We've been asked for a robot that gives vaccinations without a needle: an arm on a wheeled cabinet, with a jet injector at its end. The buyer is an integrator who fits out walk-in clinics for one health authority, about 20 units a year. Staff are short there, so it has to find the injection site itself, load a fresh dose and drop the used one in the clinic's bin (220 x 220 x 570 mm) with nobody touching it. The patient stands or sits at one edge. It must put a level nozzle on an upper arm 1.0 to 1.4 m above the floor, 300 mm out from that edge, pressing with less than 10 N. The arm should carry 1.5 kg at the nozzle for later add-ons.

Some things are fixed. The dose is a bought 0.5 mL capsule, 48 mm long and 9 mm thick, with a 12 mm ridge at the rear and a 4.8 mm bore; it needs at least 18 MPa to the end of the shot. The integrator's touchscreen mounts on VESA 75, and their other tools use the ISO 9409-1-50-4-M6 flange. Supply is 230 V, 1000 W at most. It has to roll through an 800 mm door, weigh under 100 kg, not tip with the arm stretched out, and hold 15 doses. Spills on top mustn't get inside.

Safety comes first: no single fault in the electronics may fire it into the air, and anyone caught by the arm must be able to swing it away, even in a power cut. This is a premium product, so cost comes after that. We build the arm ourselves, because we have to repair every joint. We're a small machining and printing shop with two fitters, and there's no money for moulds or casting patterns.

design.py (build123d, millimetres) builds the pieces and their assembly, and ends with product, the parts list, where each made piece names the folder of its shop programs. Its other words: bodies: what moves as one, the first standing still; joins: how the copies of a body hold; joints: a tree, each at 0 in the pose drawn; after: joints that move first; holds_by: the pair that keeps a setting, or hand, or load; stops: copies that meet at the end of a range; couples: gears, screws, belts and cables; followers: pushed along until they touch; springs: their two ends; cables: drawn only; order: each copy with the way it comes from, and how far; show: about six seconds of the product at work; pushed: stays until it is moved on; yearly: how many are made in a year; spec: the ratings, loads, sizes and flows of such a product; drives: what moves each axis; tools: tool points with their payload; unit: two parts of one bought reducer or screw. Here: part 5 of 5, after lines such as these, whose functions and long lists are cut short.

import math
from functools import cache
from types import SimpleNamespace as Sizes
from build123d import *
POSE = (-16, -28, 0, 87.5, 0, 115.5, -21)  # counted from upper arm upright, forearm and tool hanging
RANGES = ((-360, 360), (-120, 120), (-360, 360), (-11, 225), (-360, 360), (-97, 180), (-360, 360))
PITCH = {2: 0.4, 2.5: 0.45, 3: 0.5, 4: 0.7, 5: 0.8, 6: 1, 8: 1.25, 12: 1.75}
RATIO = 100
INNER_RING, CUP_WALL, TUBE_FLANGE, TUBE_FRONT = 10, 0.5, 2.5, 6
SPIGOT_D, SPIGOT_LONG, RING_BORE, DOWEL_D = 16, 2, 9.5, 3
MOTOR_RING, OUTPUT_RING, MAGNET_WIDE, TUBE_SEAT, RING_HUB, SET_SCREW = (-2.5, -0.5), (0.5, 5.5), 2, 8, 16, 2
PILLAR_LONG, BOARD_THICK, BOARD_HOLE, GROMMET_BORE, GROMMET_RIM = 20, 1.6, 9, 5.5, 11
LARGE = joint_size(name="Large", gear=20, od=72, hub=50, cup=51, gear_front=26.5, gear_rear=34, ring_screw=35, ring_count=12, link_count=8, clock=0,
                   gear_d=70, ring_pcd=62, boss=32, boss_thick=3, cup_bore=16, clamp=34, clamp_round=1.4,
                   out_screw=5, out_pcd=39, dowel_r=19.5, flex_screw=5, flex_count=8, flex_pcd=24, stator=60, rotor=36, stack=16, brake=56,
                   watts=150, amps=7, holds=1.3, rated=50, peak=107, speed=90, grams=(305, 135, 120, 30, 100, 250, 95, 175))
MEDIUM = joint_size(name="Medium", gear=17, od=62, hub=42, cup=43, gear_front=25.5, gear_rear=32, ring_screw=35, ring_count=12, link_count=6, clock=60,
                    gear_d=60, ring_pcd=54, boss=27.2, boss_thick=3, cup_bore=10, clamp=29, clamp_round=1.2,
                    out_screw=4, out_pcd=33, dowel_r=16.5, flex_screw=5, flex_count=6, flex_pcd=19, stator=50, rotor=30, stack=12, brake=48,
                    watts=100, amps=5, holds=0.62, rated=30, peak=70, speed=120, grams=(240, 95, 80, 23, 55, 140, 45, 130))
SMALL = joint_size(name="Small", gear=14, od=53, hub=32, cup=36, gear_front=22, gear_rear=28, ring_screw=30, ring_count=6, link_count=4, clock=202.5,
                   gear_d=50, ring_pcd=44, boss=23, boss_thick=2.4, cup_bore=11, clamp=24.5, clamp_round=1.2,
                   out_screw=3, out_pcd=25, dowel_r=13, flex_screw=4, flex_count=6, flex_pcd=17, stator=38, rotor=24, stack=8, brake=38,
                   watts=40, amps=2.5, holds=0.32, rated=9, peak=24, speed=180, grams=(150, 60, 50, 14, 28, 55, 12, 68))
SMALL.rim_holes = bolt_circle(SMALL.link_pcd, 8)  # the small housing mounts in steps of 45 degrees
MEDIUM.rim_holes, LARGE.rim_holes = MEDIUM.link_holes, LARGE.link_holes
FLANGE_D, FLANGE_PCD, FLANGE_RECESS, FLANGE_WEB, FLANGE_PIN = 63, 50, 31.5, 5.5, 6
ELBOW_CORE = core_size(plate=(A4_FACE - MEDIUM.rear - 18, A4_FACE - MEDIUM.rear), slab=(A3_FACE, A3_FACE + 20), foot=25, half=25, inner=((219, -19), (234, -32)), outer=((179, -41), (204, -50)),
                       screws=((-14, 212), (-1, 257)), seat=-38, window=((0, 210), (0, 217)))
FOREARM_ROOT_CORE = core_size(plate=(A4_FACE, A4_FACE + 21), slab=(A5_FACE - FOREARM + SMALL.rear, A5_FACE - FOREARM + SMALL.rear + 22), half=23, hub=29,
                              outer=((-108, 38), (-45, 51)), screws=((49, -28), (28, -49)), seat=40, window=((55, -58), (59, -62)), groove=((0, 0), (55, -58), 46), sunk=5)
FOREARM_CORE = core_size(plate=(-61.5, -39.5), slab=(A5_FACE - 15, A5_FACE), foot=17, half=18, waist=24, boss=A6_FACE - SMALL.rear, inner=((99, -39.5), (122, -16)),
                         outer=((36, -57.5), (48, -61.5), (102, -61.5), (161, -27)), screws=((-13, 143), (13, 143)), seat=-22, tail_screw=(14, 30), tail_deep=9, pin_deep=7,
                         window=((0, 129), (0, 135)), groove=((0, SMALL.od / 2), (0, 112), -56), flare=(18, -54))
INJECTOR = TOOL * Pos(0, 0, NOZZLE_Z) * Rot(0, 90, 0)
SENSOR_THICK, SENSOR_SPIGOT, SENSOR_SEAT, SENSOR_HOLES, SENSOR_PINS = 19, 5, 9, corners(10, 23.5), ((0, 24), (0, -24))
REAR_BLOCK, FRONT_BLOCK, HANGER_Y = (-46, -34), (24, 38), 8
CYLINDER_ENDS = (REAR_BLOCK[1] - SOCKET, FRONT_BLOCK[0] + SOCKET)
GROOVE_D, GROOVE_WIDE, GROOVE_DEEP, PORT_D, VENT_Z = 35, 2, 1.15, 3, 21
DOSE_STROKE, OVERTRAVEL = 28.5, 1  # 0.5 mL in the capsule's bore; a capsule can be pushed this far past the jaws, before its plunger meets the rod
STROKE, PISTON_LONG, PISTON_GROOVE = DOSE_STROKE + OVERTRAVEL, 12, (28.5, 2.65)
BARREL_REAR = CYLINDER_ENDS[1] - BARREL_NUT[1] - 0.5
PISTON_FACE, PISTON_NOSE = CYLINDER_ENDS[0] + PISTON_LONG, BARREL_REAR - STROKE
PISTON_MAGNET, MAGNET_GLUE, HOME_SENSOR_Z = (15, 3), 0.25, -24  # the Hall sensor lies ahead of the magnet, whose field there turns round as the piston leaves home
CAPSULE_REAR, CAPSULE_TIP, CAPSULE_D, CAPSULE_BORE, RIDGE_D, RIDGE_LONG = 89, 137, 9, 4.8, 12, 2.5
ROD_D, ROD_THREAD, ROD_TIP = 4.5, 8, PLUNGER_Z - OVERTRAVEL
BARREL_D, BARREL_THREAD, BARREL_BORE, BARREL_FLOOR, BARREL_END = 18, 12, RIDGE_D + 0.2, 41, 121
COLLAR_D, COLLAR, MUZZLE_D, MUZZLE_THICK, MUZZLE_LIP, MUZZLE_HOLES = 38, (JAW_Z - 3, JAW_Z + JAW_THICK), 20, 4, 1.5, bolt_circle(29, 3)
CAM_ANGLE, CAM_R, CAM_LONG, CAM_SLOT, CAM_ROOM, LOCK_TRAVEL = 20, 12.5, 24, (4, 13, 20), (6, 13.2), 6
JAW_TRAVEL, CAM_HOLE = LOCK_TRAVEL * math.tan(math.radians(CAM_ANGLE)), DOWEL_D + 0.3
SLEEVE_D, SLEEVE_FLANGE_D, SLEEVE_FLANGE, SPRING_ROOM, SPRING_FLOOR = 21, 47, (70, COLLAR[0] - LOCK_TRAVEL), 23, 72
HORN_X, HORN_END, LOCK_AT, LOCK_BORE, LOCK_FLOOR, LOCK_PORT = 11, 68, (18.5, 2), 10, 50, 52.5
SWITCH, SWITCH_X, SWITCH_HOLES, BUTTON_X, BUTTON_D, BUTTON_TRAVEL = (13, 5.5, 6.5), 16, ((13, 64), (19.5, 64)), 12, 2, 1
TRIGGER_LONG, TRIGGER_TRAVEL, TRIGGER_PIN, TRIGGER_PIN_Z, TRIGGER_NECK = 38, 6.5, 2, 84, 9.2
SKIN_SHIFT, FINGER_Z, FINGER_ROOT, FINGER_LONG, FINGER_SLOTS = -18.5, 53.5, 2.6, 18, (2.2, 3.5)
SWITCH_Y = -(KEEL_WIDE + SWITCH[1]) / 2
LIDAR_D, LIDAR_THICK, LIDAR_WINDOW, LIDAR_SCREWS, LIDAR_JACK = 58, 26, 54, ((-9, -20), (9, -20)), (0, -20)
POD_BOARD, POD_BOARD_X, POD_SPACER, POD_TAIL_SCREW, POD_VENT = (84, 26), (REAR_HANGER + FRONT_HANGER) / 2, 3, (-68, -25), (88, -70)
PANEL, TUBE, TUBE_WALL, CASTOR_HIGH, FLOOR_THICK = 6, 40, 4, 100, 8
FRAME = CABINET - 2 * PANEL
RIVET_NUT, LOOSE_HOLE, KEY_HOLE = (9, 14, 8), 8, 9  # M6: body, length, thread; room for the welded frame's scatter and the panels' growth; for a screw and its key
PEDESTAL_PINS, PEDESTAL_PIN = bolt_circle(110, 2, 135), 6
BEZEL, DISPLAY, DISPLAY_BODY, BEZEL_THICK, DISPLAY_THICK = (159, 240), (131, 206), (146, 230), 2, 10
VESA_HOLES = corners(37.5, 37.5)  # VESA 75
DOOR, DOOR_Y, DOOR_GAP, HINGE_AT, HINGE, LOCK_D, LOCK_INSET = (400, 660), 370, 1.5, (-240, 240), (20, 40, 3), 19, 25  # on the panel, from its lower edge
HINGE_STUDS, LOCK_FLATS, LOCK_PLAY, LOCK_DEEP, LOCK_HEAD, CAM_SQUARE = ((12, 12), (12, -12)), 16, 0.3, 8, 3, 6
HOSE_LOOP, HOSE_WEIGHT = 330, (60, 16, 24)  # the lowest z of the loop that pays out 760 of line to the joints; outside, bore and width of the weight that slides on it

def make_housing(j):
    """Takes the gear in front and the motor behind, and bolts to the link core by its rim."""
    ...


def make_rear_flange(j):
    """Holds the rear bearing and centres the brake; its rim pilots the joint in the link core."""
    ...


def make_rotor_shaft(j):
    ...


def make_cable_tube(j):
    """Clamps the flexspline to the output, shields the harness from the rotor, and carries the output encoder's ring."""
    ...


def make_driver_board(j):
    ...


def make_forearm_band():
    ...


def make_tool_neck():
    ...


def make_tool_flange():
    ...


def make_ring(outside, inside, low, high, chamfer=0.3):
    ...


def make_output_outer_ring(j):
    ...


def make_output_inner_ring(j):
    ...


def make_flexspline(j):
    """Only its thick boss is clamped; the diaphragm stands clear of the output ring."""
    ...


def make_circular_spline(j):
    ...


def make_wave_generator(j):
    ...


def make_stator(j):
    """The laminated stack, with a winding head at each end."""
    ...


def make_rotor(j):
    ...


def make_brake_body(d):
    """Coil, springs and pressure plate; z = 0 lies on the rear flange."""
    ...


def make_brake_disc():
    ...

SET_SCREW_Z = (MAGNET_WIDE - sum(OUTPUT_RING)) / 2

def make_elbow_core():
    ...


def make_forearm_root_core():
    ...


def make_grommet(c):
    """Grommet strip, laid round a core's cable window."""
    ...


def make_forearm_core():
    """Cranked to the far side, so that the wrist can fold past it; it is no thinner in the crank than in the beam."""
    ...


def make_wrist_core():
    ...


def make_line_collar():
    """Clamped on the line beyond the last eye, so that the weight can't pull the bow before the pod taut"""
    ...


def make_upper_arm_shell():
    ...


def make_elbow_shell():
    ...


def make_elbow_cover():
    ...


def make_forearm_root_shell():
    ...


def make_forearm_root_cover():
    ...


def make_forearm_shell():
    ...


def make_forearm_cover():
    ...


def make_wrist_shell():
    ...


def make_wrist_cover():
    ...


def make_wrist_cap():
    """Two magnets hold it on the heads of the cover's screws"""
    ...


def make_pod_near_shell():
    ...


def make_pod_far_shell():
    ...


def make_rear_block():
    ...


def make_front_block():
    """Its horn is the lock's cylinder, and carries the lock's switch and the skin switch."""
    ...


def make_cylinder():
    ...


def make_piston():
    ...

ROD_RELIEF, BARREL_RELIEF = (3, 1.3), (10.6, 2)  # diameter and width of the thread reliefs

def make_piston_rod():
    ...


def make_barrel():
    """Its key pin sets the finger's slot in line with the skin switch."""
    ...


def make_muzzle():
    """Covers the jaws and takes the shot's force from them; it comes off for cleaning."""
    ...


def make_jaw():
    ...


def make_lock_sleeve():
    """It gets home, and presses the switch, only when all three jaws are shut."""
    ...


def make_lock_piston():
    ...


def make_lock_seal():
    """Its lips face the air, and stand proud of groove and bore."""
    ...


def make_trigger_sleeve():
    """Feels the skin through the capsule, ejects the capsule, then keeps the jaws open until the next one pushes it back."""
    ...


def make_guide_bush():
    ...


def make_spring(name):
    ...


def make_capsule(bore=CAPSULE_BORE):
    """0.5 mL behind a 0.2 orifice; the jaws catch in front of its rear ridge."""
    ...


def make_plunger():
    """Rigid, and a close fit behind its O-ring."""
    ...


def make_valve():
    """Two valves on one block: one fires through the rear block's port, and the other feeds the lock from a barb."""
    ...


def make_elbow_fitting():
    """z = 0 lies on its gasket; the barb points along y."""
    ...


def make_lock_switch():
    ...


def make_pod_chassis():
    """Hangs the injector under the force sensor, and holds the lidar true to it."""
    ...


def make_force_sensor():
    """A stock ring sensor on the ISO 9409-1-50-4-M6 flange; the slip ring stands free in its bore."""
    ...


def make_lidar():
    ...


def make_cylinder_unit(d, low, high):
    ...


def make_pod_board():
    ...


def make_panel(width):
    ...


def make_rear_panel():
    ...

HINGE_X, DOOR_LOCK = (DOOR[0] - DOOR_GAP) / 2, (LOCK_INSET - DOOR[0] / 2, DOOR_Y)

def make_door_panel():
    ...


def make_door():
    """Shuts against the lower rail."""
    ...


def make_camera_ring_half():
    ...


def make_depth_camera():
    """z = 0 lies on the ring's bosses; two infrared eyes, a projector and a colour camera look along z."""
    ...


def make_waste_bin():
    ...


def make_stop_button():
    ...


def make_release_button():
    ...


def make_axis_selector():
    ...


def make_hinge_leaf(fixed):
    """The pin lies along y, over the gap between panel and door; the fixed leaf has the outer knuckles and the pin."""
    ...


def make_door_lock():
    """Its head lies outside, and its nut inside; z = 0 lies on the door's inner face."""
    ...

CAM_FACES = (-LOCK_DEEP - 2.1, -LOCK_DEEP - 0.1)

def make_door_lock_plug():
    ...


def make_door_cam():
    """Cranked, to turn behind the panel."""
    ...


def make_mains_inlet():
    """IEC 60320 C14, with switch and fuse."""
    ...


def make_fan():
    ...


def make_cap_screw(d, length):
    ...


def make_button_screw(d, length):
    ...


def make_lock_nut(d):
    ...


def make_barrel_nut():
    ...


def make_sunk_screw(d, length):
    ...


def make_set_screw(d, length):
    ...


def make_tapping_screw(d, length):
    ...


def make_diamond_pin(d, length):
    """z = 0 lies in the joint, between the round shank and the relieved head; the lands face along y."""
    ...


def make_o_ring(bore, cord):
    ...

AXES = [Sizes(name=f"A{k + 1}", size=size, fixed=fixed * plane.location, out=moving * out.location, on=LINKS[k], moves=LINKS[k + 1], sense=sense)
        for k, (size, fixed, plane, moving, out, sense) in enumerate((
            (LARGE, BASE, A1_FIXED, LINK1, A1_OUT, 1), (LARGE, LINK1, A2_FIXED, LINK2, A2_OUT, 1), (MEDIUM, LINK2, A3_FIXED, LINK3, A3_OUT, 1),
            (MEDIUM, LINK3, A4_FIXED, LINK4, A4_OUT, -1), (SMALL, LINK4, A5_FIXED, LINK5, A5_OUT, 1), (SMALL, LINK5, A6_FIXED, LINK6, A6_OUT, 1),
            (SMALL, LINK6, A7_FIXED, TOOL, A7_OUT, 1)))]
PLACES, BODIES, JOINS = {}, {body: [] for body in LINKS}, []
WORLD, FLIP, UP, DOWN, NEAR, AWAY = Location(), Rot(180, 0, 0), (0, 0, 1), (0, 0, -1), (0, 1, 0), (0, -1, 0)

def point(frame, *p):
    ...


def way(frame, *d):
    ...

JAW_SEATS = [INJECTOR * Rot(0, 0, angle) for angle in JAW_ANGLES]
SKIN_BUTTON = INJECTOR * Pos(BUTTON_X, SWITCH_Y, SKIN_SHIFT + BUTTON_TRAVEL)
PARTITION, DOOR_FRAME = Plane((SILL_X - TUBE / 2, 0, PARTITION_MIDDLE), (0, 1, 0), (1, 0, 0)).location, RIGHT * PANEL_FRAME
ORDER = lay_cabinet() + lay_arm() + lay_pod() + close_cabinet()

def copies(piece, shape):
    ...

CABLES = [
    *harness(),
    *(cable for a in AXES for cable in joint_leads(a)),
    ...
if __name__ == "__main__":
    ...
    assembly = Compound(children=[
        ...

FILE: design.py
        *copies("Upper arm shell", make_upper_arm_shell()),  # Upper arm shell
        *copies("Elbow core", make_elbow_core()),  # Elbow core
        *copies("Elbow grommet", make_grommet(ELBOW_CORE)),  # Elbow grommet
        *copies("Elbow cover", make_elbow_cover()),  # Elbow cover
        *copies("Elbow shell", make_elbow_shell()),  # Elbow shell
        *copies("Brake body 38", make_brake_body(SMALL.brake)),  # Brake body 38
        *copies("Brake disc 38", make_brake_disc()),  # Brake disc 38
        *copies("Forearm root core", make_forearm_root_core()),  # Forearm root core
        *copies("Forearm root grommet", make_grommet(FOREARM_ROOT_CORE)),  # Forearm root grommet
        *copies("Forearm band", make_forearm_band()),  # Forearm band
        *copies("Forearm root cover", make_forearm_root_cover()),  # Forearm root cover
        *copies("Forearm root shell", make_forearm_root_shell()),  # Forearm root shell
        *copies("Forearm core", make_forearm_core()),  # Forearm core
        *copies("Forearm grommet", make_grommet(FOREARM_CORE)),  # Forearm grommet
        *copies("Forearm cover", make_forearm_cover()),  # Forearm cover
        *copies("Forearm shell", make_forearm_shell()),  # Forearm shell
        *copies("Wrist core", make_wrist_core()),  # Wrist core
        *copies("Wrist shell", make_wrist_shell()),  # Wrist shell
        *copies("Wrist cover", make_wrist_cover()),  # Wrist cover
        *copies("Wrist cap", make_wrist_cap()),  # Wrist cap
        *copies("Cap magnet", make_cylinder_unit(3, 0, 2)),  # Cap magnet
        *copies("Tool neck", make_tool_neck()),  # Tool neck
        *copies("Tool flange", make_tool_flange()),  # Tool flange
        *copies("Barrel", make_barrel()),  # Barrel
        *copies("Barrel nut", make_barrel_nut()),  # Barrel nut
        *copies("Piston", make_piston()),  # Piston
        *copies("Guide bush", make_guide_bush()),  # Guide bush
        *copies("Trigger spring", make_spring("trigger")),  # Trigger spring
        *copies("Trigger sleeve", make_trigger_sleeve()),  # Trigger sleeve
        *copies("Capsule", make_capsule()),  # Capsule
        *copies("Plunger", make_plunger()),  # Plunger
        *copies("Plunger seal", make_o_ring(3, 1)),  # Plunger seal
        *copies("Jaw", make_jaw()),  # Jaw
        *copies("Lock sleeve", make_lock_sleeve()),  # Lock sleeve
        *copies("Lock spring", make_spring("lock")),  # Lock spring
        *copies("Muzzle", make_muzzle()),  # Muzzle
        *copies("Lock piston", make_lock_piston()),  # Lock piston
        *copies("Lock seal", make_lock_seal()),  # Lock seal
        *copies("Elbow fitting", make_elbow_fitting()),  # Elbow fitting
        *copies("Lock switch", make_lock_switch()),  # Lock switch
        *copies("Lock switch button", make_cylinder_unit(BUTTON_D, HORN_END - 2.5, SLEEVE_FLANGE[0])),  # Lock switch button
        *copies("Skin switch", make_lock_switch()),  # Skin switch
        *copies("Skin switch button", make_cylinder_unit(BUTTON_D, HORN_END - 2.5, SLEEVE_FLANGE[0])),  # Skin switch button
        *copies("Piston magnet", make_cylinder_unit(PISTON_MAGNET[0], 0, PISTON_MAGNET[1])),  # Piston magnet
        *copies("Piston seal", make_o_ring(28, 2)),  # Piston seal
        *copies("Piston rod", make_piston_rod()),  # Piston rod
        *copies("Front block", make_front_block()),  # Front block
        *copies("Cylinder", make_cylinder()),  # Cylinder
        *copies("Return spring", make_spring("return")),  # Return spring
        *copies("Rear block", make_rear_block()),  # Rear block
        *copies("Cylinder seal", make_o_ring(34, 1.5)),  # Cylinder seal
        *copies("Valve", make_valve()),  # Valve
        *copies("Valve seal", make_o_ring(4, 1)),  # Valve seal
        *copies("Pod chassis", make_pod_chassis()),  # Pod chassis
        *copies("Force sensor", make_force_sensor()),  # Force sensor
        *copies("Board spacer", make_ring(6, 3.2, 0, POD_SPACER, 0)),  # Board spacer
        *copies("Pod board", make_pod_board()),  # Pod board
        *copies("Pod near shell", make_pod_near_shell()),  # Pod near shell
        *copies("Lidar", make_lidar()),  # Lidar
        *copies("Pod far shell", make_pod_far_shell()),  # Pod far shell
        *copies("Camera ring half", make_camera_ring_half()),  # Camera ring half
        *copies("Depth camera", make_depth_camera()),  # Depth camera
        *copies("Waste bin", make_waste_bin()),  # Waste bin
        *copies("Hose weight", make_ring(*HOSE_WEIGHT[:2], -HOSE_WEIGHT[2] / 2, HOSE_WEIGHT[2] / 2, 6)),  # Hose weight
        *copies("Line collar", make_line_collar()),  # Line collar
        *copies("Rear panel", make_rear_panel()),  # Rear panel
        *copies("Stop button", make_stop_button()),  # Stop button
        *copies("Release button", make_release_button()),  # Release button
        *copies("Axis selector", make_axis_selector()),  # Axis selector
        *copies("Button nut", make_ring(29, 22, -5, 0)),  # Button nut
        *copies("Mains inlet", make_mains_inlet()),  # Mains inlet
        *copies("Lock nut M3", make_lock_nut(3)),  # Lock nut M3
        *copies("Fan", make_fan()),  # Fan
        *copies("Lock nut M4", make_lock_nut(4)),  # Lock nut M4
        *copies("Front panel", make_panel(FRAME)),  # Front panel
        *copies("Door panel", make_door_panel()),  # Door panel
        *copies("Door", make_door()),  # Door
        *copies("Hinge fixed leaf", make_hinge_leaf(fixed=True)),  # Hinge fixed leaf
        *copies("Hinge moving leaf", make_hinge_leaf(fixed=False)),  # Hinge moving leaf
        *copies("Door lock", make_door_lock()),  # Door lock
        *copies("Door lock plug", make_door_lock_plug()),  # Door lock plug
        *copies("Door cam", make_door_cam()),  # Door cam
        *copies("Door lock nut", make_ring(24, LOCK_D, 0, LOCK_HEAD)),  # Door lock nut
        *copies("Large rotor shaft", make_rotor_shaft(LARGE)),  # Large rotor shaft
        *copies("Large housing", make_housing(LARGE)),  # Large housing

        *copies("Large rear flange", make_rear_flange(LARGE)),  # Large rear flange
        *copies("Large rotor", make_rotor(LARGE)),  # Large rotor
        *copies("Large stator", make_stator(LARGE)),  # Large stator
        *copies("Large wave generator", make_wave_generator(LARGE)),  # Large wave generator
        *copies("Large flexspline", make_flexspline(LARGE)),  # Large flexspline
        *copies("Large output inner ring", make_output_inner_ring(LARGE)),  # Large output inner ring
        *copies("Large cable tube", make_cable_tube(LARGE)),  # Large cable tube
        *copies("Large driver board", make_driver_board(LARGE)),  # Large driver board
        *copies("Large output outer ring", make_output_outer_ring(LARGE)),  # Large output outer ring
        *copies("Large circular spline", make_circular_spline(LARGE)),  # Large circular spline
        *copies("Medium rotor shaft", make_rotor_shaft(MEDIUM)),  # Medium rotor shaft
        *copies("Medium housing", make_housing(MEDIUM)),  # Medium housing
        *copies("Medium rear flange", make_rear_flange(MEDIUM)),  # Medium rear flange
        *copies("Medium rotor", make_rotor(MEDIUM)),  # Medium rotor
        *copies("Medium stator", make_stator(MEDIUM)),  # Medium stator
        *copies("Medium wave generator", make_wave_generator(MEDIUM)),  # Medium wave generator
        *copies("Medium flexspline", make_flexspline(MEDIUM)),  # Medium flexspline
        *copies("Medium output inner ring", make_output_inner_ring(MEDIUM)),  # Medium output inner ring
        *copies("Medium cable tube", make_cable_tube(MEDIUM)),  # Medium cable tube
        *copies("Medium driver board", make_driver_board(MEDIUM)),  # Medium driver board
        *copies("Medium output outer ring", make_output_outer_ring(MEDIUM)),  # Medium output outer ring
        *copies("Medium circular spline", make_circular_spline(MEDIUM)),  # Medium circular spline
        *copies("Small rotor shaft", make_rotor_shaft(SMALL)),  # Small rotor shaft
        *copies("Small housing", make_housing(SMALL)),  # Small housing
        *copies("Small rear flange", make_rear_flange(SMALL)),  # Small rear flange
        *copies("Small rotor", make_rotor(SMALL)),  # Small rotor
        *copies("Small stator", make_stator(SMALL)),  # Small stator
        *copies("Small wave generator", make_wave_generator(SMALL)),  # Small wave generator
        *copies("Small flexspline", make_flexspline(SMALL)),  # Small flexspline
        *copies("Small output inner ring", make_output_inner_ring(SMALL)),  # Small output inner ring
        *copies("Small cable tube", make_cable_tube(SMALL)),  # Small cable tube
        *copies("Small driver board", make_driver_board(SMALL)),  # Small driver board
        *copies("Small output outer ring", make_output_outer_ring(SMALL)),  # Small output outer ring
        *copies("Small circular spline", make_circular_spline(SMALL)),  # Small circular spline
        *copies("Button screw M3x6", make_button_screw(3, 6)),  # Button screw M3x6
        *copies("Button screw M4x8", make_button_screw(4, 8)),  # Button screw M4x8
        *copies("Button screw M4x40", make_button_screw(4, 40)),  # Button screw M4x40
        *copies("Cap screw M2x8", make_cap_screw(2, 8)),  # Cap screw M2x8
        *copies("Cap screw M2.5x6", make_cap_screw(2.5, 6)),  # Cap screw M2.5x6
        *copies("Cap screw M2.5x12", make_cap_screw(2.5, 12)),  # Cap screw M2.5x12
        *copies("Cap screw M2.5x20", make_cap_screw(2.5, 20)),  # Cap screw M2.5x20
        *copies("Cap screw M3x8", make_cap_screw(3, 8)),  # Cap screw M3x8
        *copies("Cap screw M3x10", make_cap_screw(3, 10)),  # Cap screw M3x10
        *copies("Cap screw M3x16", make_cap_screw(3, 16)),  # Cap screw M3x16
        *copies("Cap screw M3x20", make_cap_screw(3, 20)),  # Cap screw M3x20
        *copies("Cap screw M3x25", make_cap_screw(3, 25)),  # Cap screw M3x25
        *copies("Cap screw M3x30", make_cap_screw(3, 30)),  # Cap screw M3x30
        *copies("Cap screw M3x35", make_cap_screw(3, 35)),  # Cap screw M3x35
        *copies("Cap screw M4x8", make_cap_screw(4, 8)),  # Cap screw M4x8
        *copies("Cap screw M4x12", make_cap_screw(4, 12)),  # Cap screw M4x12
        *copies("Cap screw M4x16", make_cap_screw(4, 16)),  # Cap screw M4x16
        *copies("Cap screw M4x30", make_cap_screw(4, 30)),  # Cap screw M4x30
        *copies("Cap screw M4x80", make_cap_screw(4, 80)),  # Cap screw M4x80
        *copies("Cap screw M5x8", make_cap_screw(5, 8)),  # Cap screw M5x8
        *copies("Cap screw M5x12", make_cap_screw(5, 12)),  # Cap screw M5x12
        *copies("Cap screw M5x25", make_cap_screw(5, 25)),  # Cap screw M5x25
        *copies("Cap screw M5x30", make_cap_screw(5, 30)),  # Cap screw M5x30
        *copies("Cap screw M6x20", make_cap_screw(6, 20)),  # Cap screw M6x20
        *copies("Cap screw M6x40", make_cap_screw(6, 40)),  # Cap screw M6x40
        *copies("Countersunk screw M3x10", make_sunk_screw(3, 10)),  # Countersunk screw M3x10
        *copies("Countersunk screw M3x12", make_sunk_screw(3, 12)),  # Countersunk screw M3x12
        *copies("Countersunk screw M6x20", make_sunk_screw(6, 20)),  # Countersunk screw M6x20
        *copies("Countersunk screw M6x25", make_sunk_screw(6, 25)),  # Countersunk screw M6x25
        *copies("Dowel 2x4", make_cylinder_unit(2, 0, 4)),  # Dowel 2x4
        *copies("Dowel 2x18", make_cylinder_unit(2, 0, FINGER_LONG)),  # Dowel 2x18
        *copies("Dowel 3x10", make_cylinder_unit(3, 0, 10)),  # Dowel 3x10
        *copies("Dowel 3x24", make_cylinder_unit(3, 0, CAM_LONG)),  # Dowel 3x24
        *copies("Dowel 6x16", make_cylinder_unit(6, 0, 16)),  # Dowel 6x16
        *copies("Diamond pin 3x10", make_diamond_pin(DOWEL_D, 10)),  # Diamond pin 3x10
        *copies("Diamond pin 6x10", make_diamond_pin(FLANGE_PIN, 10)),  # Diamond pin 6x10
        *copies("Diamond pin 6x16", make_diamond_pin(PEDESTAL_PIN, 16)),  # Diamond pin 6x16
        *copies("Insert M4x8", make_ring(5, 4, -8, 0, 0)),  # Insert M4x8
        *copies("Set screw M2x4", make_set_screw(2, 4)),  # Set screw M2x4
        *copies("Tapping screw 2.9x9.5", make_tapping_screw(2.9, 9.5)),  # Tapping screw 2.9x9.5
        *copies("Tapping screw 2.9x13", make_tapping_screw(2.9, 13)),  # Tapping screw 2.9x13
        *copies("Tapping screw 2.9x16", make_tapping_screw(2.9, 16)),  # Tapping screw 2.9x16
        *copies("Tapping screw 2.9x25", make_tapping_screw(2.9, 25)),  # Tapping screw 2.9x25
        *copies("Tapping screw 4.2x32", make_tapping_screw(4.2, 32)),  # Tapping screw 4.2x32
    ])


# ---------------------------------------------------------------- Product
ALUMINIUM, WHITE, BLACK = "aluminium 6061-T6", "white paint", "black plastic"
FASTENERS = {"Cap screw": "ISO4762", "Button screw": "ISO7380", "Countersunk screw": "ISO10642", "Tapping screw": "TAPPING", "Dowel": "ISO2338", "Insert": "INSERT", "Lock nut": "ISO10511",
             "Set screw": "ISO4026"}


def made(material, finish, *names, **more):
    return {name: {"folder": name.lower().replace(" ", "_"), "material": material, "finish": finish, **more} for name in names}


def bought(name, grams, finish="steel", material="steel", **more):
    return {"bought": name, "grams": grams, "finish": finish, "material": material, **more}


def threads(size, points, start, end, male=False, pitch=None):
    return [{"male": male, "d": size, "pitch": pitch or PITCH[size], "from": [*p, start], "to": [*p, end]} for p in points]


def joint_pieces(j):
    outer, inner, spline, cup, generator, stator, rotor, brake = j.grams
    bearing, gear = f"crossed roller output bearing {j.gear_d} x {j.hub}, sealed", f"strain wave reducer set, size {j.gear}, {RATIO}:1"
    motor = f"frameless servo motor {j.stator} x {j.stack}, 48 V {j.watts} W, {j.amps} A peak"
    brake_name = f"spring-applied disc brake {j.brake} mm, 48 V, {j.holds} N m, holds open at 1.2 W"
    return {
        **made(ALUMINIUM, "aluminium", *(f"{j.name} {piece}" for piece in ("housing", "rear flange"))),
        **made("alloy steel 42CrMo4", "steel", f"{j.name} rotor shaft", f"{j.name} cable tube"),
        **made("FR4", "green plastic", f"{j.name} driver board"),
        f"{j.name} output outer ring": bought(bearing, outer),
        f"{j.name} output inner ring": bought(bearing, inner, threads=threads(j.out_screw, j.out_holes, 0, -INNER_RING) + threads(j.flex_screw, j.flex_holes, -INNER_RING, -1.5)),
        f"{j.name} circular spline": bought(gear, spline),
        f"{j.name} flexspline": bought(gear, cup),
        f"{j.name} wave generator": bought(gear, generator),
        f"{j.name} stator": bought(motor, stator, "copper"),
        f"{j.name} rotor": bought(motor, rotor, "blackened steel"),
        f"Brake body {j.brake}": bought(brake_name, brake, "blackened steel"),
        f"Brake disc {j.brake}": bought(brake_name, 15)}


def pose(*angles):
    return {a.name: angle - drawn for a, angle, drawn in zip(AXES, angles, POSE)}


def slide(name, travel, frame=INJECTOR, along=UP, **more):
    return {"name": name, "type": "slide", "on": "tool", "moves": name, "at": point(frame, 0, 0, 0), "axis": way(frame, *along), "range": travel, **more}


UNLOCKED, CAPSULE_DROP, AIR_BAR = {"lock sleeve": LOCK_TRAVEL}, 90, 6
LOCK_SWITCH, STUD_HINGE, CAM_LOCK = "sealed micro switch with leads, 24 V 1 A, 1 mm overtravel", "hinge 40 x 40 with M4 studs", "cam lock 19 x 16, quarter turn, with detents"
SKIN_SWITCH, SLIP_RING = "sealed micro switch with side leads, 24 V 1 A, 1 N, 1 mm of travel", "capsule slip ring 16 x 26 with leads, 48 V, 2 x 15 A and 4 x 2 A"
MOTOR_BEARING = "ball bearing 6802 C3, 15 x 24 x 5"


product = {
    "name": "Needle-free vaccination robot",
    "yearly": 20,
    "pieces": {
        **joint_pieces(LARGE), **joint_pieces(MEDIUM), **joint_pieces(SMALL),
        **made("aluminium 7075-T6", "aluminium", "Shoulder core", "Upper arm core", "Elbow core", "Forearm root core", "Forearm core", "Wrist core"),
        **made(ALUMINIUM, "aluminium", "Pedestal", "Forearm band", "Tool neck", "Tool flange", "Tool spacer", "Pod chassis", "Rear block", "Front block", "Cylinder", "Lock sleeve", "Arm plate", "Post", "Rail", "Bearer", "Sill"),
        **made("PA12", WHITE, *(f"{link} {half}" for link in ("Shoulder", "Upper arm", "Elbow", "Forearm root", "Forearm", "Wrist") for half in ("shell", "cover")),
               "Wrist cap", "Pod near shell", "Pod far shell", "Camera ring half", "Screen housing", "Dose tray", "Waste chute", "Drip collar"),
        **made("stainless steel 304", "steel", "Barrel", threads=threads(BARREL_THREAD, [(0, 0)], BARREL_REAR, CYLINDER_ENDS[1], True, 1)),
        **made("stainless steel 304", "blackened steel", "Muzzle"),
        **made(ALUMINIUM, "aluminium", "Piston", threads=threads(4, [(0, 0)], PISTON_NOSE, PISTON_NOSE - ROD_THREAD - 2)),
        **made("stainless steel 420", "steel", "Piston rod", threads=threads(4, [(0, 0)], PISTON_NOSE - ROD_THREAD, PISTON_NOSE - ROD_RELIEF[1], True)),
        **made("stainless steel 304", "steel", "Trigger sleeve", "Return spring", "Lock spring", "Trigger spring", "Medium torque tube", "Small torque tube"),
        **made("phosphor bronze", "bronze", "Guide bush", "Jaw", "Lock piston"),
        **made("FR4", "green plastic", "Pod board"),
        **made("mild steel S235", "zinc steel", "Floor plate"),
        **made("galvanised steel DX51D", "zinc steel", "Partition"),
        **made("ABS V0", "white plastic", "Top panel", "Front panel", "Side panel", "Rear panel", "Door panel", "Door"),
        **made("acrylic", BLACK, "Bezel"),
        **{name: {"bought": f"{FASTENERS[kind]} {size}"} for name in PLACES for kind, _, size in [name.rpartition(" ")] if kind in FASTENERS},
        "Countersunk screw M6x20": {"bought": "ISO10642 M6x20", "finish": "blackened steel"},
        "Flanged screw": bought("flanged button screw ISO 7380-2 M6 x 20", 5.6, "blackened steel", threads=threads(6, [(0, 0)], 0, -20, True)),
        "Rivet nut": bought("knurled rivet nut M6, 9 x 14, flush head", 3.5, "zinc steel", threads=threads(6, [(0, 0)], RIVET_NUT[2] - RIVET_NUT[1], -RIVET_NUT[1]), set=True),
        **{f"Diamond pin {d}x{length}": bought(f"straight diamond locating pin {d} x {length}, hardened and ground", grams)
           for d, length, grams in ((DOWEL_D, 10, 0.5), (FLANGE_PIN, 10, 1.8), (PEDESTAL_PIN, 16, 2.9))},
        "Harness clamp": bought("P-clip for a 5.5 mm cable", 0.5, BLACK, "PA6"),
        "Bearing shim": bought("shim ring 19.5 x 24, picked from 0.5 to 0.9 in steps of 0.02", 0.8),
        "Steady bush": bought("dry-running PPS plain bush 9 x 11 x 6, for 2 m/s; bore 9.06 once pressed in", 0.3, "dark grey plastic", "PPS-GF40"),
        "Board grommet": bought(f"rubber grommet for a 9 mm hole in a 1.6 mm board, bore {GROMMET_BORE}", 0.3, "black rubber", "rubber EPDM"),
        "Terminal": bought("screw terminal PT 1,5/2-3,5-H, 17.5 A", 1, "green plastic", "brass"),
        "Onward socket": bought("JST SH board connector, 4 ways, 1 A", 0.1, "white plastic", "brass"),
        "Onward plug": bought("JST SH plug, 4 ways, 1 A", 0.1, "white plastic", "brass"),
        "Slip ring body": bought(SLIP_RING, 11, BLACK, "PBT-GF30"),
        "Slip ring rotor": bought(SLIP_RING, 2, BLACK, "PBT-GF30"),
        "Power socket": bought("XT30PW-M board connector, 15 A, 30 A peak", 1.2, "yellow plastic", "brass"),
        "Power plug": bought("XT30U-F plug for 1.5 mm2, 15 A, 30 A peak", 1, "yellow plastic", "brass"),
        "Signal socket": bought("PicoBlade board connector, 4 ways, 1 A", 0.2, "white plastic", "brass"),
        "Signal plug": bought("PicoBlade plug, 4 ways, 1 A", 0.1, "white plastic", "brass"),
        "Cap magnet": {"bought": "MAGNET 3x2"},
        "Bearing inner ring": bought(MOTOR_BEARING, 2.5),
        "Bearing outer ring": bought(MOTOR_BEARING, 4.5),
        "Piston seal": {"bought": "ORING 28x2", "material": "rubber NBR"},
        "Cylinder seal": {"bought": "ORING 34x1.5", "material": "rubber NBR"},
        "Lock seal": bought("pneumatic piston lip seal 7 x 10 x 2.1, 10 bar", 0.1, "black rubber", "rubber NBR"),
        "Plunger seal": {"bought": "ORING 3x1", "material": "rubber EPDM"},
        "Valve seal": {"bought": "ORING 4x1", "material": "rubber NBR"},
        "Cable bush": bought("open cable bush for a 16 mm hole", 0.4, BLACK, "PA6"),
        **{f"{link} grommet": bought("grommet strip, cut to length", 0.5, BLACK, "PA6") for link in ("Shoulder", "Upper arm", "Elbow", "Forearm root", "Forearm")},
        "Lock washer": bought("toothed lock washer DIN 6798 A 5.3", 0.3, "zinc steel"),
        "Piston magnet": {"bought": "MAGNET {}x{}".format(*PISTON_MAGNET)},
        "Barrel nut": {"bought": f"ISO4035 M{BARREL_THREAD}x1"},
        "Shaft seal": bought("radial shaft seal 15 x 21 x 3", 1, "black rubber", "rubber NBR"),
        "Pillar": bought("hexagon pillar M2.5 x 20, male and female", 4, "brass", "brass", threads=threads(2.5, [(0, 0)], 0, -10, True) + threads(2.5, [(0, 0)], PILLAR_LONG, PILLAR_LONG - 7)),
        "Encoder head": bought("dual magnetic absolute encoder read head, 3.3 V 0.2 W, SPI", 8, BLACK, "aluminium"),
        "Motor encoder ring": bought("encoder magnet ring 23 x 13", 4, "blackened steel"),
        "Output encoder ring": bought("encoder magnet ring 23 on a hub, bore 8", 8, "blackened steel", threads=[
            {"male": False, "d": SET_SCREW, "pitch": PITCH[SET_SCREW], "from": [RING_HUB / 2, 0, SET_SCREW_Z], "to": [TUBE_SEAT / 2, 0, SET_SCREW_Z]}]),
        "Force sensor": bought("six-axis force and torque sensor 63 x 19, bore 18, 200 N, 5 V 1 W, CAN", 140, "aluminium", "aluminium", threads=threads(4, SENSOR_HOLES, -SENSOR_THICK, 8 - SENSOR_THICK)),
        "Lidar": bought("solid-state lidar camera 58 x 26, GMSL2 with power over its coax, 12 V 3 W", 100, BLACK, "aluminium", threads=threads(3, LIDAR_SCREWS, 0, 5.5)),
        "Valve": bought("block of two 3/2 solenoid valves, 24 V 2 W, 8 bar, 3 mm bore, with push-in fitting", 55, BLACK, "PBT-GF30"),
        "Elbow fitting": bought("barbed elbow M3 for 3 mm tube, with gasket", 1.5, "nickel", "brass", threads=threads(3, [(0, 0)], 0, -3, True)),
        "Lock switch": bought(LOCK_SWITCH, 1.5, BLACK, "PBT-GF30"),
        "Lock switch button": bought(LOCK_SWITCH, 0.05, "white plastic", "POM"),
        "Skin switch": bought(SKIN_SWITCH, 1.5, BLACK, "PBT-GF30"),
        "Skin switch button": bought(SKIN_SWITCH, 0.05, "white plastic", "POM"),
        "Board spacer": bought("spacer 3.2 x 6 x 3", 0.1, "white plastic", "PA6"),
        "Capsule": bought("single-dose needle-free capsule 0.5 mL, barrel with nozzle", 2.5, "dark grey plastic", "PC"),
        "Plunger": bought("plunger of a single-dose capsule", 0.2, "white plastic", "PC"),
        "Dose nest": bought("sterile nest for ten doses", 35, "white plastic", "PETG"),
        "Spare dose": bought("single-dose needle-free capsule 0.5 mL, filled", 3.2, "dark grey plastic", "PC", prop=True),
        "Depth camera": bought("stereo depth camera module, 5 V 2 W", 22, BLACK, "aluminium"),
        "Touchscreen": bought("9.6 inch touchscreen with identity camera, 12 V 8 W, VESA 75", 480, "#9db9e6 plastic", "glass",
                              threads=threads(4, VESA_HOLES, -BEZEL_THICK - DISPLAY_THICK, 6 - BEZEL_THICK - DISPLAY_THICK)),
        "Castor fork": bought("locking swivel castor 75 mm, M8 stem, 50 kg", 300, "zinc steel", threads=threads(8, [(0, 0)], 0, 15, True)),
        "Castor wheel": bought("locking swivel castor 75 mm, M8 stem, 50 kg", 110, "grey rubber", "PA6"),
        "Compressor": bought("oil-free compressor with 2 L receiver, pressure switch, relief valve, filter and regulator, brushless with soft start, 48 V 90 W, 6 bar", 4200, "dark grey paint"),
        "Arming valve": bought("3/2 dump valve, vents when off, 24 V 2 W, 8 bar", 150, "aluminium", "aluminium"),
        "Hose weight": bought("sliding hose weight, 0.5 kg", 470, BLACK),
        "Line collar": bought("clip-on stop collar for a twin line", 0.3, "white plastic", "PA6"),
        "Power supply": bought("medical power supply, 230 V to 48 V, 1000 W, with fused outputs", 1500, "aluminium", "aluminium"),
        "Computer": bought("vision computer, 12 V 40 W", 1100, "dark grey paint", "aluminium"),
        "Motion controller": bought("motion controller with CAN and a 15 A fuse for the arm, 24 V 8 W", 400, "grey paint", "aluminium"),
        "Safety relay": bought("two-channel safety relay with delayed contactors, 24 V 3 W, switches 48 V 25 A", 320, "yellow plastic", "PA6"),
        "Converter": bought("DC converter, 48 V to 24 V 6 A and 12 V 6 A", 300, "aluminium", "aluminium"),
        "Braking resistor": bought("braking resistor with shunt regulator, 54 V, 10 ohm", 220, "aluminium", "aluminium"),
        "Backup battery": bought("DC backup unit, 48 V 1.1 Ah LiFePO4, with charger, protection, thermistor and fused outputs", 750, "dark grey paint", "aluminium"),
        "Waste bin": bought("clinical waste bin 27 L", 950, "yellow plastic", "PP"),
        "Stop button": bought("emergency stop button 22 mm, two break contacts, IP65 with gasket", 60, "red plastic", "PA6", threads=threads(22, [(0, 0)], 0, -20, True, 1.5)),
        "Release button": bought("guarded push button 22 mm, hold to run, IP65 with gasket", 40, "yellow plastic", "PA6", threads=threads(22, [(0, 0)], 0, -20, True, 1.5)),
        "Axis selector": bought("key selector 22 mm, seven positions, key comes out in the first only, IP65 with gasket", 60, BLACK, "PA6", threads=threads(22, [(0, 0)], 0, -20, True, 1.5)),
        "Hinge fixed leaf": bought(STUD_HINGE, 20, BLACK, "zinc", threads=threads(4, HINGE_STUDS, 0, -2 * PANEL, True)),
        "Hinge moving leaf": bought(STUD_HINGE, 17, BLACK, "zinc", threads=threads(4, [(-x, y) for x, y in HINGE_STUDS], 0, -2 * PANEL, True)),
        "Door lock": bought(CAM_LOCK, 28, "chrome", "zinc", threads=threads(LOCK_D, [(0, 0)], PANEL, -LOCK_DEEP, True, 1)),
        "Door lock plug": bought(CAM_LOCK, 14, "chrome", "brass", threads=threads(4, [(0, 0)], CAM_FACES[0] + 0.2, CAM_FACES[0] + 9)),
        "Door cam": bought("cranked cam for a cam lock, 6 mm square", 12, "zinc steel"),
        "Door lock nut": bought("ring nut M19 x 1", 4, "chrome", "brass", threads=threads(LOCK_D, [(0, 0)], 0, LOCK_HEAD, pitch=1)),
        "Button nut": bought("ring nut M22 x 1.5", 3, BLACK, "PA6", threads=threads(22, [(0, 0)], 0, -5, pitch=1.5)),
        "Mains inlet": bought("IEC 60320 C14 inlet with switch and 6.3 A fuse, 230 V", 45, BLACK, "PA6"),
        "Earth terminal": bought("ring terminal M5, 1.5 mm2", 0.5, "zinc steel", "copper"),
        "Fan": bought("fan 80 x 25 with finger guard, 24 V 2 W", 85, BLACK, "PBT-GF30")},
    "bodies": BODIES,
    "joins": JOINS,
    "joints": [
        *({"name": a.name, "type": "hinge", "on": a.on, "moves": a.moves, "at": point(a.fixed, 0, 0, 0), "axis": way(a.fixed, 0, 0, a.sense),
           "range": [end - drawn for end in ends]} for a, ends, drawn in zip(AXES, RANGES, POSE)),
        *({"name": f"{a.name} rotor", "type": "hinge", "on": a.on, "moves": f"{a.name} rotor", "at": point(a.fixed, 0, 0, 0), "axis": way(a.fixed, 0, 0, a.sense)} for a in AXES),
        slide("piston", [0, STROKE], after={"plunger": DOSE_STROKE}),  # its rod drives the plunger before it
        slide("lock piston", [0, LOCK_TRAVEL], INJECTOR * Pos(*LOCK_AT)),
        slide("lock sleeve", [0, LOCK_TRAVEL]),
        slide("switch button", [0, BUTTON_TRAVEL], INJECTOR * Pos(BUTTON_X, SWITCH_Y)),
        slide("skin button", [-BUTTON_TRAVEL, 0], SKIN_BUTTON),
        slide("capsule", [-OVERTRAVEL, CAPSULE_DROP], after=UNLOCKED, comes_out=True),  # the trigger sleeve pushes it out of the jaws, and it falls
        slide("plunger", [-OVERTRAVEL, DOSE_STROKE], on="capsule", holds_by=["Plunger seal-1", "Capsule-1"]),  # the rod pushes it home, and leaves it there
        slide("trigger", [-OVERTRAVEL, TRIGGER_TRAVEL]),
        *(slide(f"jaw {k + 1}", [0, JAW_TRAVEL], seat, (1, 0, 0)) for k, seat in enumerate(JAW_SEATS)),
        {"name": "door", "type": "hinge", "on": "cabinet", "moves": "door", "at": point(DOOR_FRAME, HINGE_X, 0, PANEL + HINGE[2]), "axis": UP, "range": [0, 180],
         "after": {"door cam": 90}, "holds_by": "hand"},
        {"name": "door cam", "type": "hinge", "on": "door", "moves": "door cam", "at": point(DOOR_FRAME, *DOOR_LOCK, 0), "axis": way(DOOR_FRAME, *UP), "range": [0, 90],
         "holds_by": ["Door lock plug-1", "Door lock-1"]}],
    "stops": [
        {"joint": "piston", "at": 0, "between": ["Piston-1", "Rear block-1"]},
        {"joint": "piston", "at": STROKE, "between": ["Piston-1", "Barrel-1"]},
        {"joint": "plunger", "at": -OVERTRAVEL, "between": ["Plunger-1", "Piston rod-1"]},
        {"joint": "plunger", "at": DOSE_STROKE, "between": ["Plunger-1", "Capsule-1"]},
        {"joint": "trigger", "at": -OVERTRAVEL, "between": ["Trigger sleeve-1", "Dowel 2x4-1"]},
        {"joint": "trigger", "at": TRIGGER_TRAVEL, "between": ["Trigger sleeve-1", "Dowel 2x4-1"]},
        {"joint": "lock piston", "at": 0, "between": ["Lock piston-1", "Front block-1"]},
        {"joint": "lock sleeve", "at": 0, "between": ["Lock sleeve-1", "Front block-1"]},
        {"joint": "lock sleeve", "at": LOCK_TRAVEL, "between": ["Lock sleeve-1", "Barrel-1"]},
        {"joint": "door", "at": 0, "between": ["Door-1", "Rail-2"]},
        {"joint": "door", "at": 180, "between": ["Hinge moving leaf-1", "Hinge fixed leaf-1"]}],
    "couples": [{"follows": f"{a.name} rotor", "drive": a.name, "ratio": -RATIO, "between": a.generator + a.flexspline, "unit": True} for a in AXES],
    "followers": [
        {"joint": "trigger", "between": ["Trigger sleeve-1", "Capsule-1"], "toward": 1},
        {"joint": "lock piston", "between": ["Lock piston-1", "Lock sleeve-1"], "toward": 1},  # the air keeps it on the sleeve, which it pushes
        {"joint": "switch button", "between": ["Lock switch button-1", "Lock sleeve-1"], "toward": 1},
        {"joint": "skin button", "between": ["Skin switch button-1", "Dowel 2x18-1"], "toward": 1},
        *({"joint": f"jaw {k}", "between": [f"Jaw-{k}", f"Dowel 3x24-{k}"], "pushed": True} for k in (1, 2, 3))],
    "springs": [
        {"copy": "Return spring-1", "from": ["tool", point(INJECTOR, 0, 0, CYLINDER_ENDS[1])], "to": ["piston", point(INJECTOR, 0, 0, PISTON_FACE)]},
        {"copy": "Lock spring-1", "from": ["tool", point(INJECTOR, 0, 0, COLLAR[0])], "to": ["lock sleeve", point(INJECTOR, 0, 0, SPRING_FLOOR)]},
        {"copy": "Trigger spring-1", "from": ["tool", point(INJECTOR, 0, 0, BARREL_FLOOR)], "to": ["trigger", point(INJECTOR, 0, 0, CAPSULE_REAR - TRIGGER_LONG)]}],
    "drives": [  # stretched out with its payload, A2 holds 49 N m, and needs 16 more to reach full speed in 0.3 s
        *({"joint": a.name, "by": a.stator + a.rotor, "rated": a.size.rated, "peak": a.size.peak, "speed": a.size.speed, "brake": True} for a in AXES),
        {"joint": "piston", "by": ["Cylinder-1", "Piston-1"], "rated": 480, "peak": 480, "speed": 300, "brake": False},  # 6 bar on the bore; less spring and seal, 23 to 20 MPa in the capsule
        {"joint": "lock piston", "by": ["Front block-1", "Lock piston-1"], "rated": 47, "peak": 47, "speed": 100, "brake": False}],  # 6 bar on the bore, against 9 to 13 N of spring
    "tools": [{"on": "Muzzle-1", "at": point(INJECTOR, 0, 0, CAPSULE_TIP), "payload_kg": 1.5}],
    "cables": CABLES,
    "order": ORDER,
    "show": [
        {"move": pose(-16, -10, 0, 98.5, 0, 106.5, -21), "seconds": 1.2},
        {"move": {"capsule": -OVERTRAVEL}, "seconds": 0.2},  # the skin closes its switch
        {"move": {"piston": STROKE, "plunger": DOSE_STROKE, "capsule": 0}, "seconds": 0.3},
        {"move": {"piston": 0}, "seconds": 0.3},
        {"move": pose(*POSE), "seconds": 0.8},
        {"move": pose(129, -14, 22, 28, 55, 121, 29), "seconds": 2.6},  # nozzle down over the chute
        {"move": UNLOCKED, "seconds": 0.3},
        {"move": {"capsule": CAPSULE_DROP}, "seconds": 0.5}],
    "spec": {"grams": 79000, "volts": 230, "watts": 1000,
             "mates": [["Tool flange-1", f"PCD {FLANGE_PCD}"], ["Screen housing-1", "VESA 75"]],
             "loads": [{"in": "Cylinder-1", "bar": AIR_BAR}],
             "flows": [{"of": "air", "bar": AIR_BAR, "in": point(INJECTOR, 0, 0, REAR_BLOCK[0] - 3), "out": point(INJECTOR, 0, 0, CYLINDER_ENDS[0] - 1), "bore": PORT_D}]}}
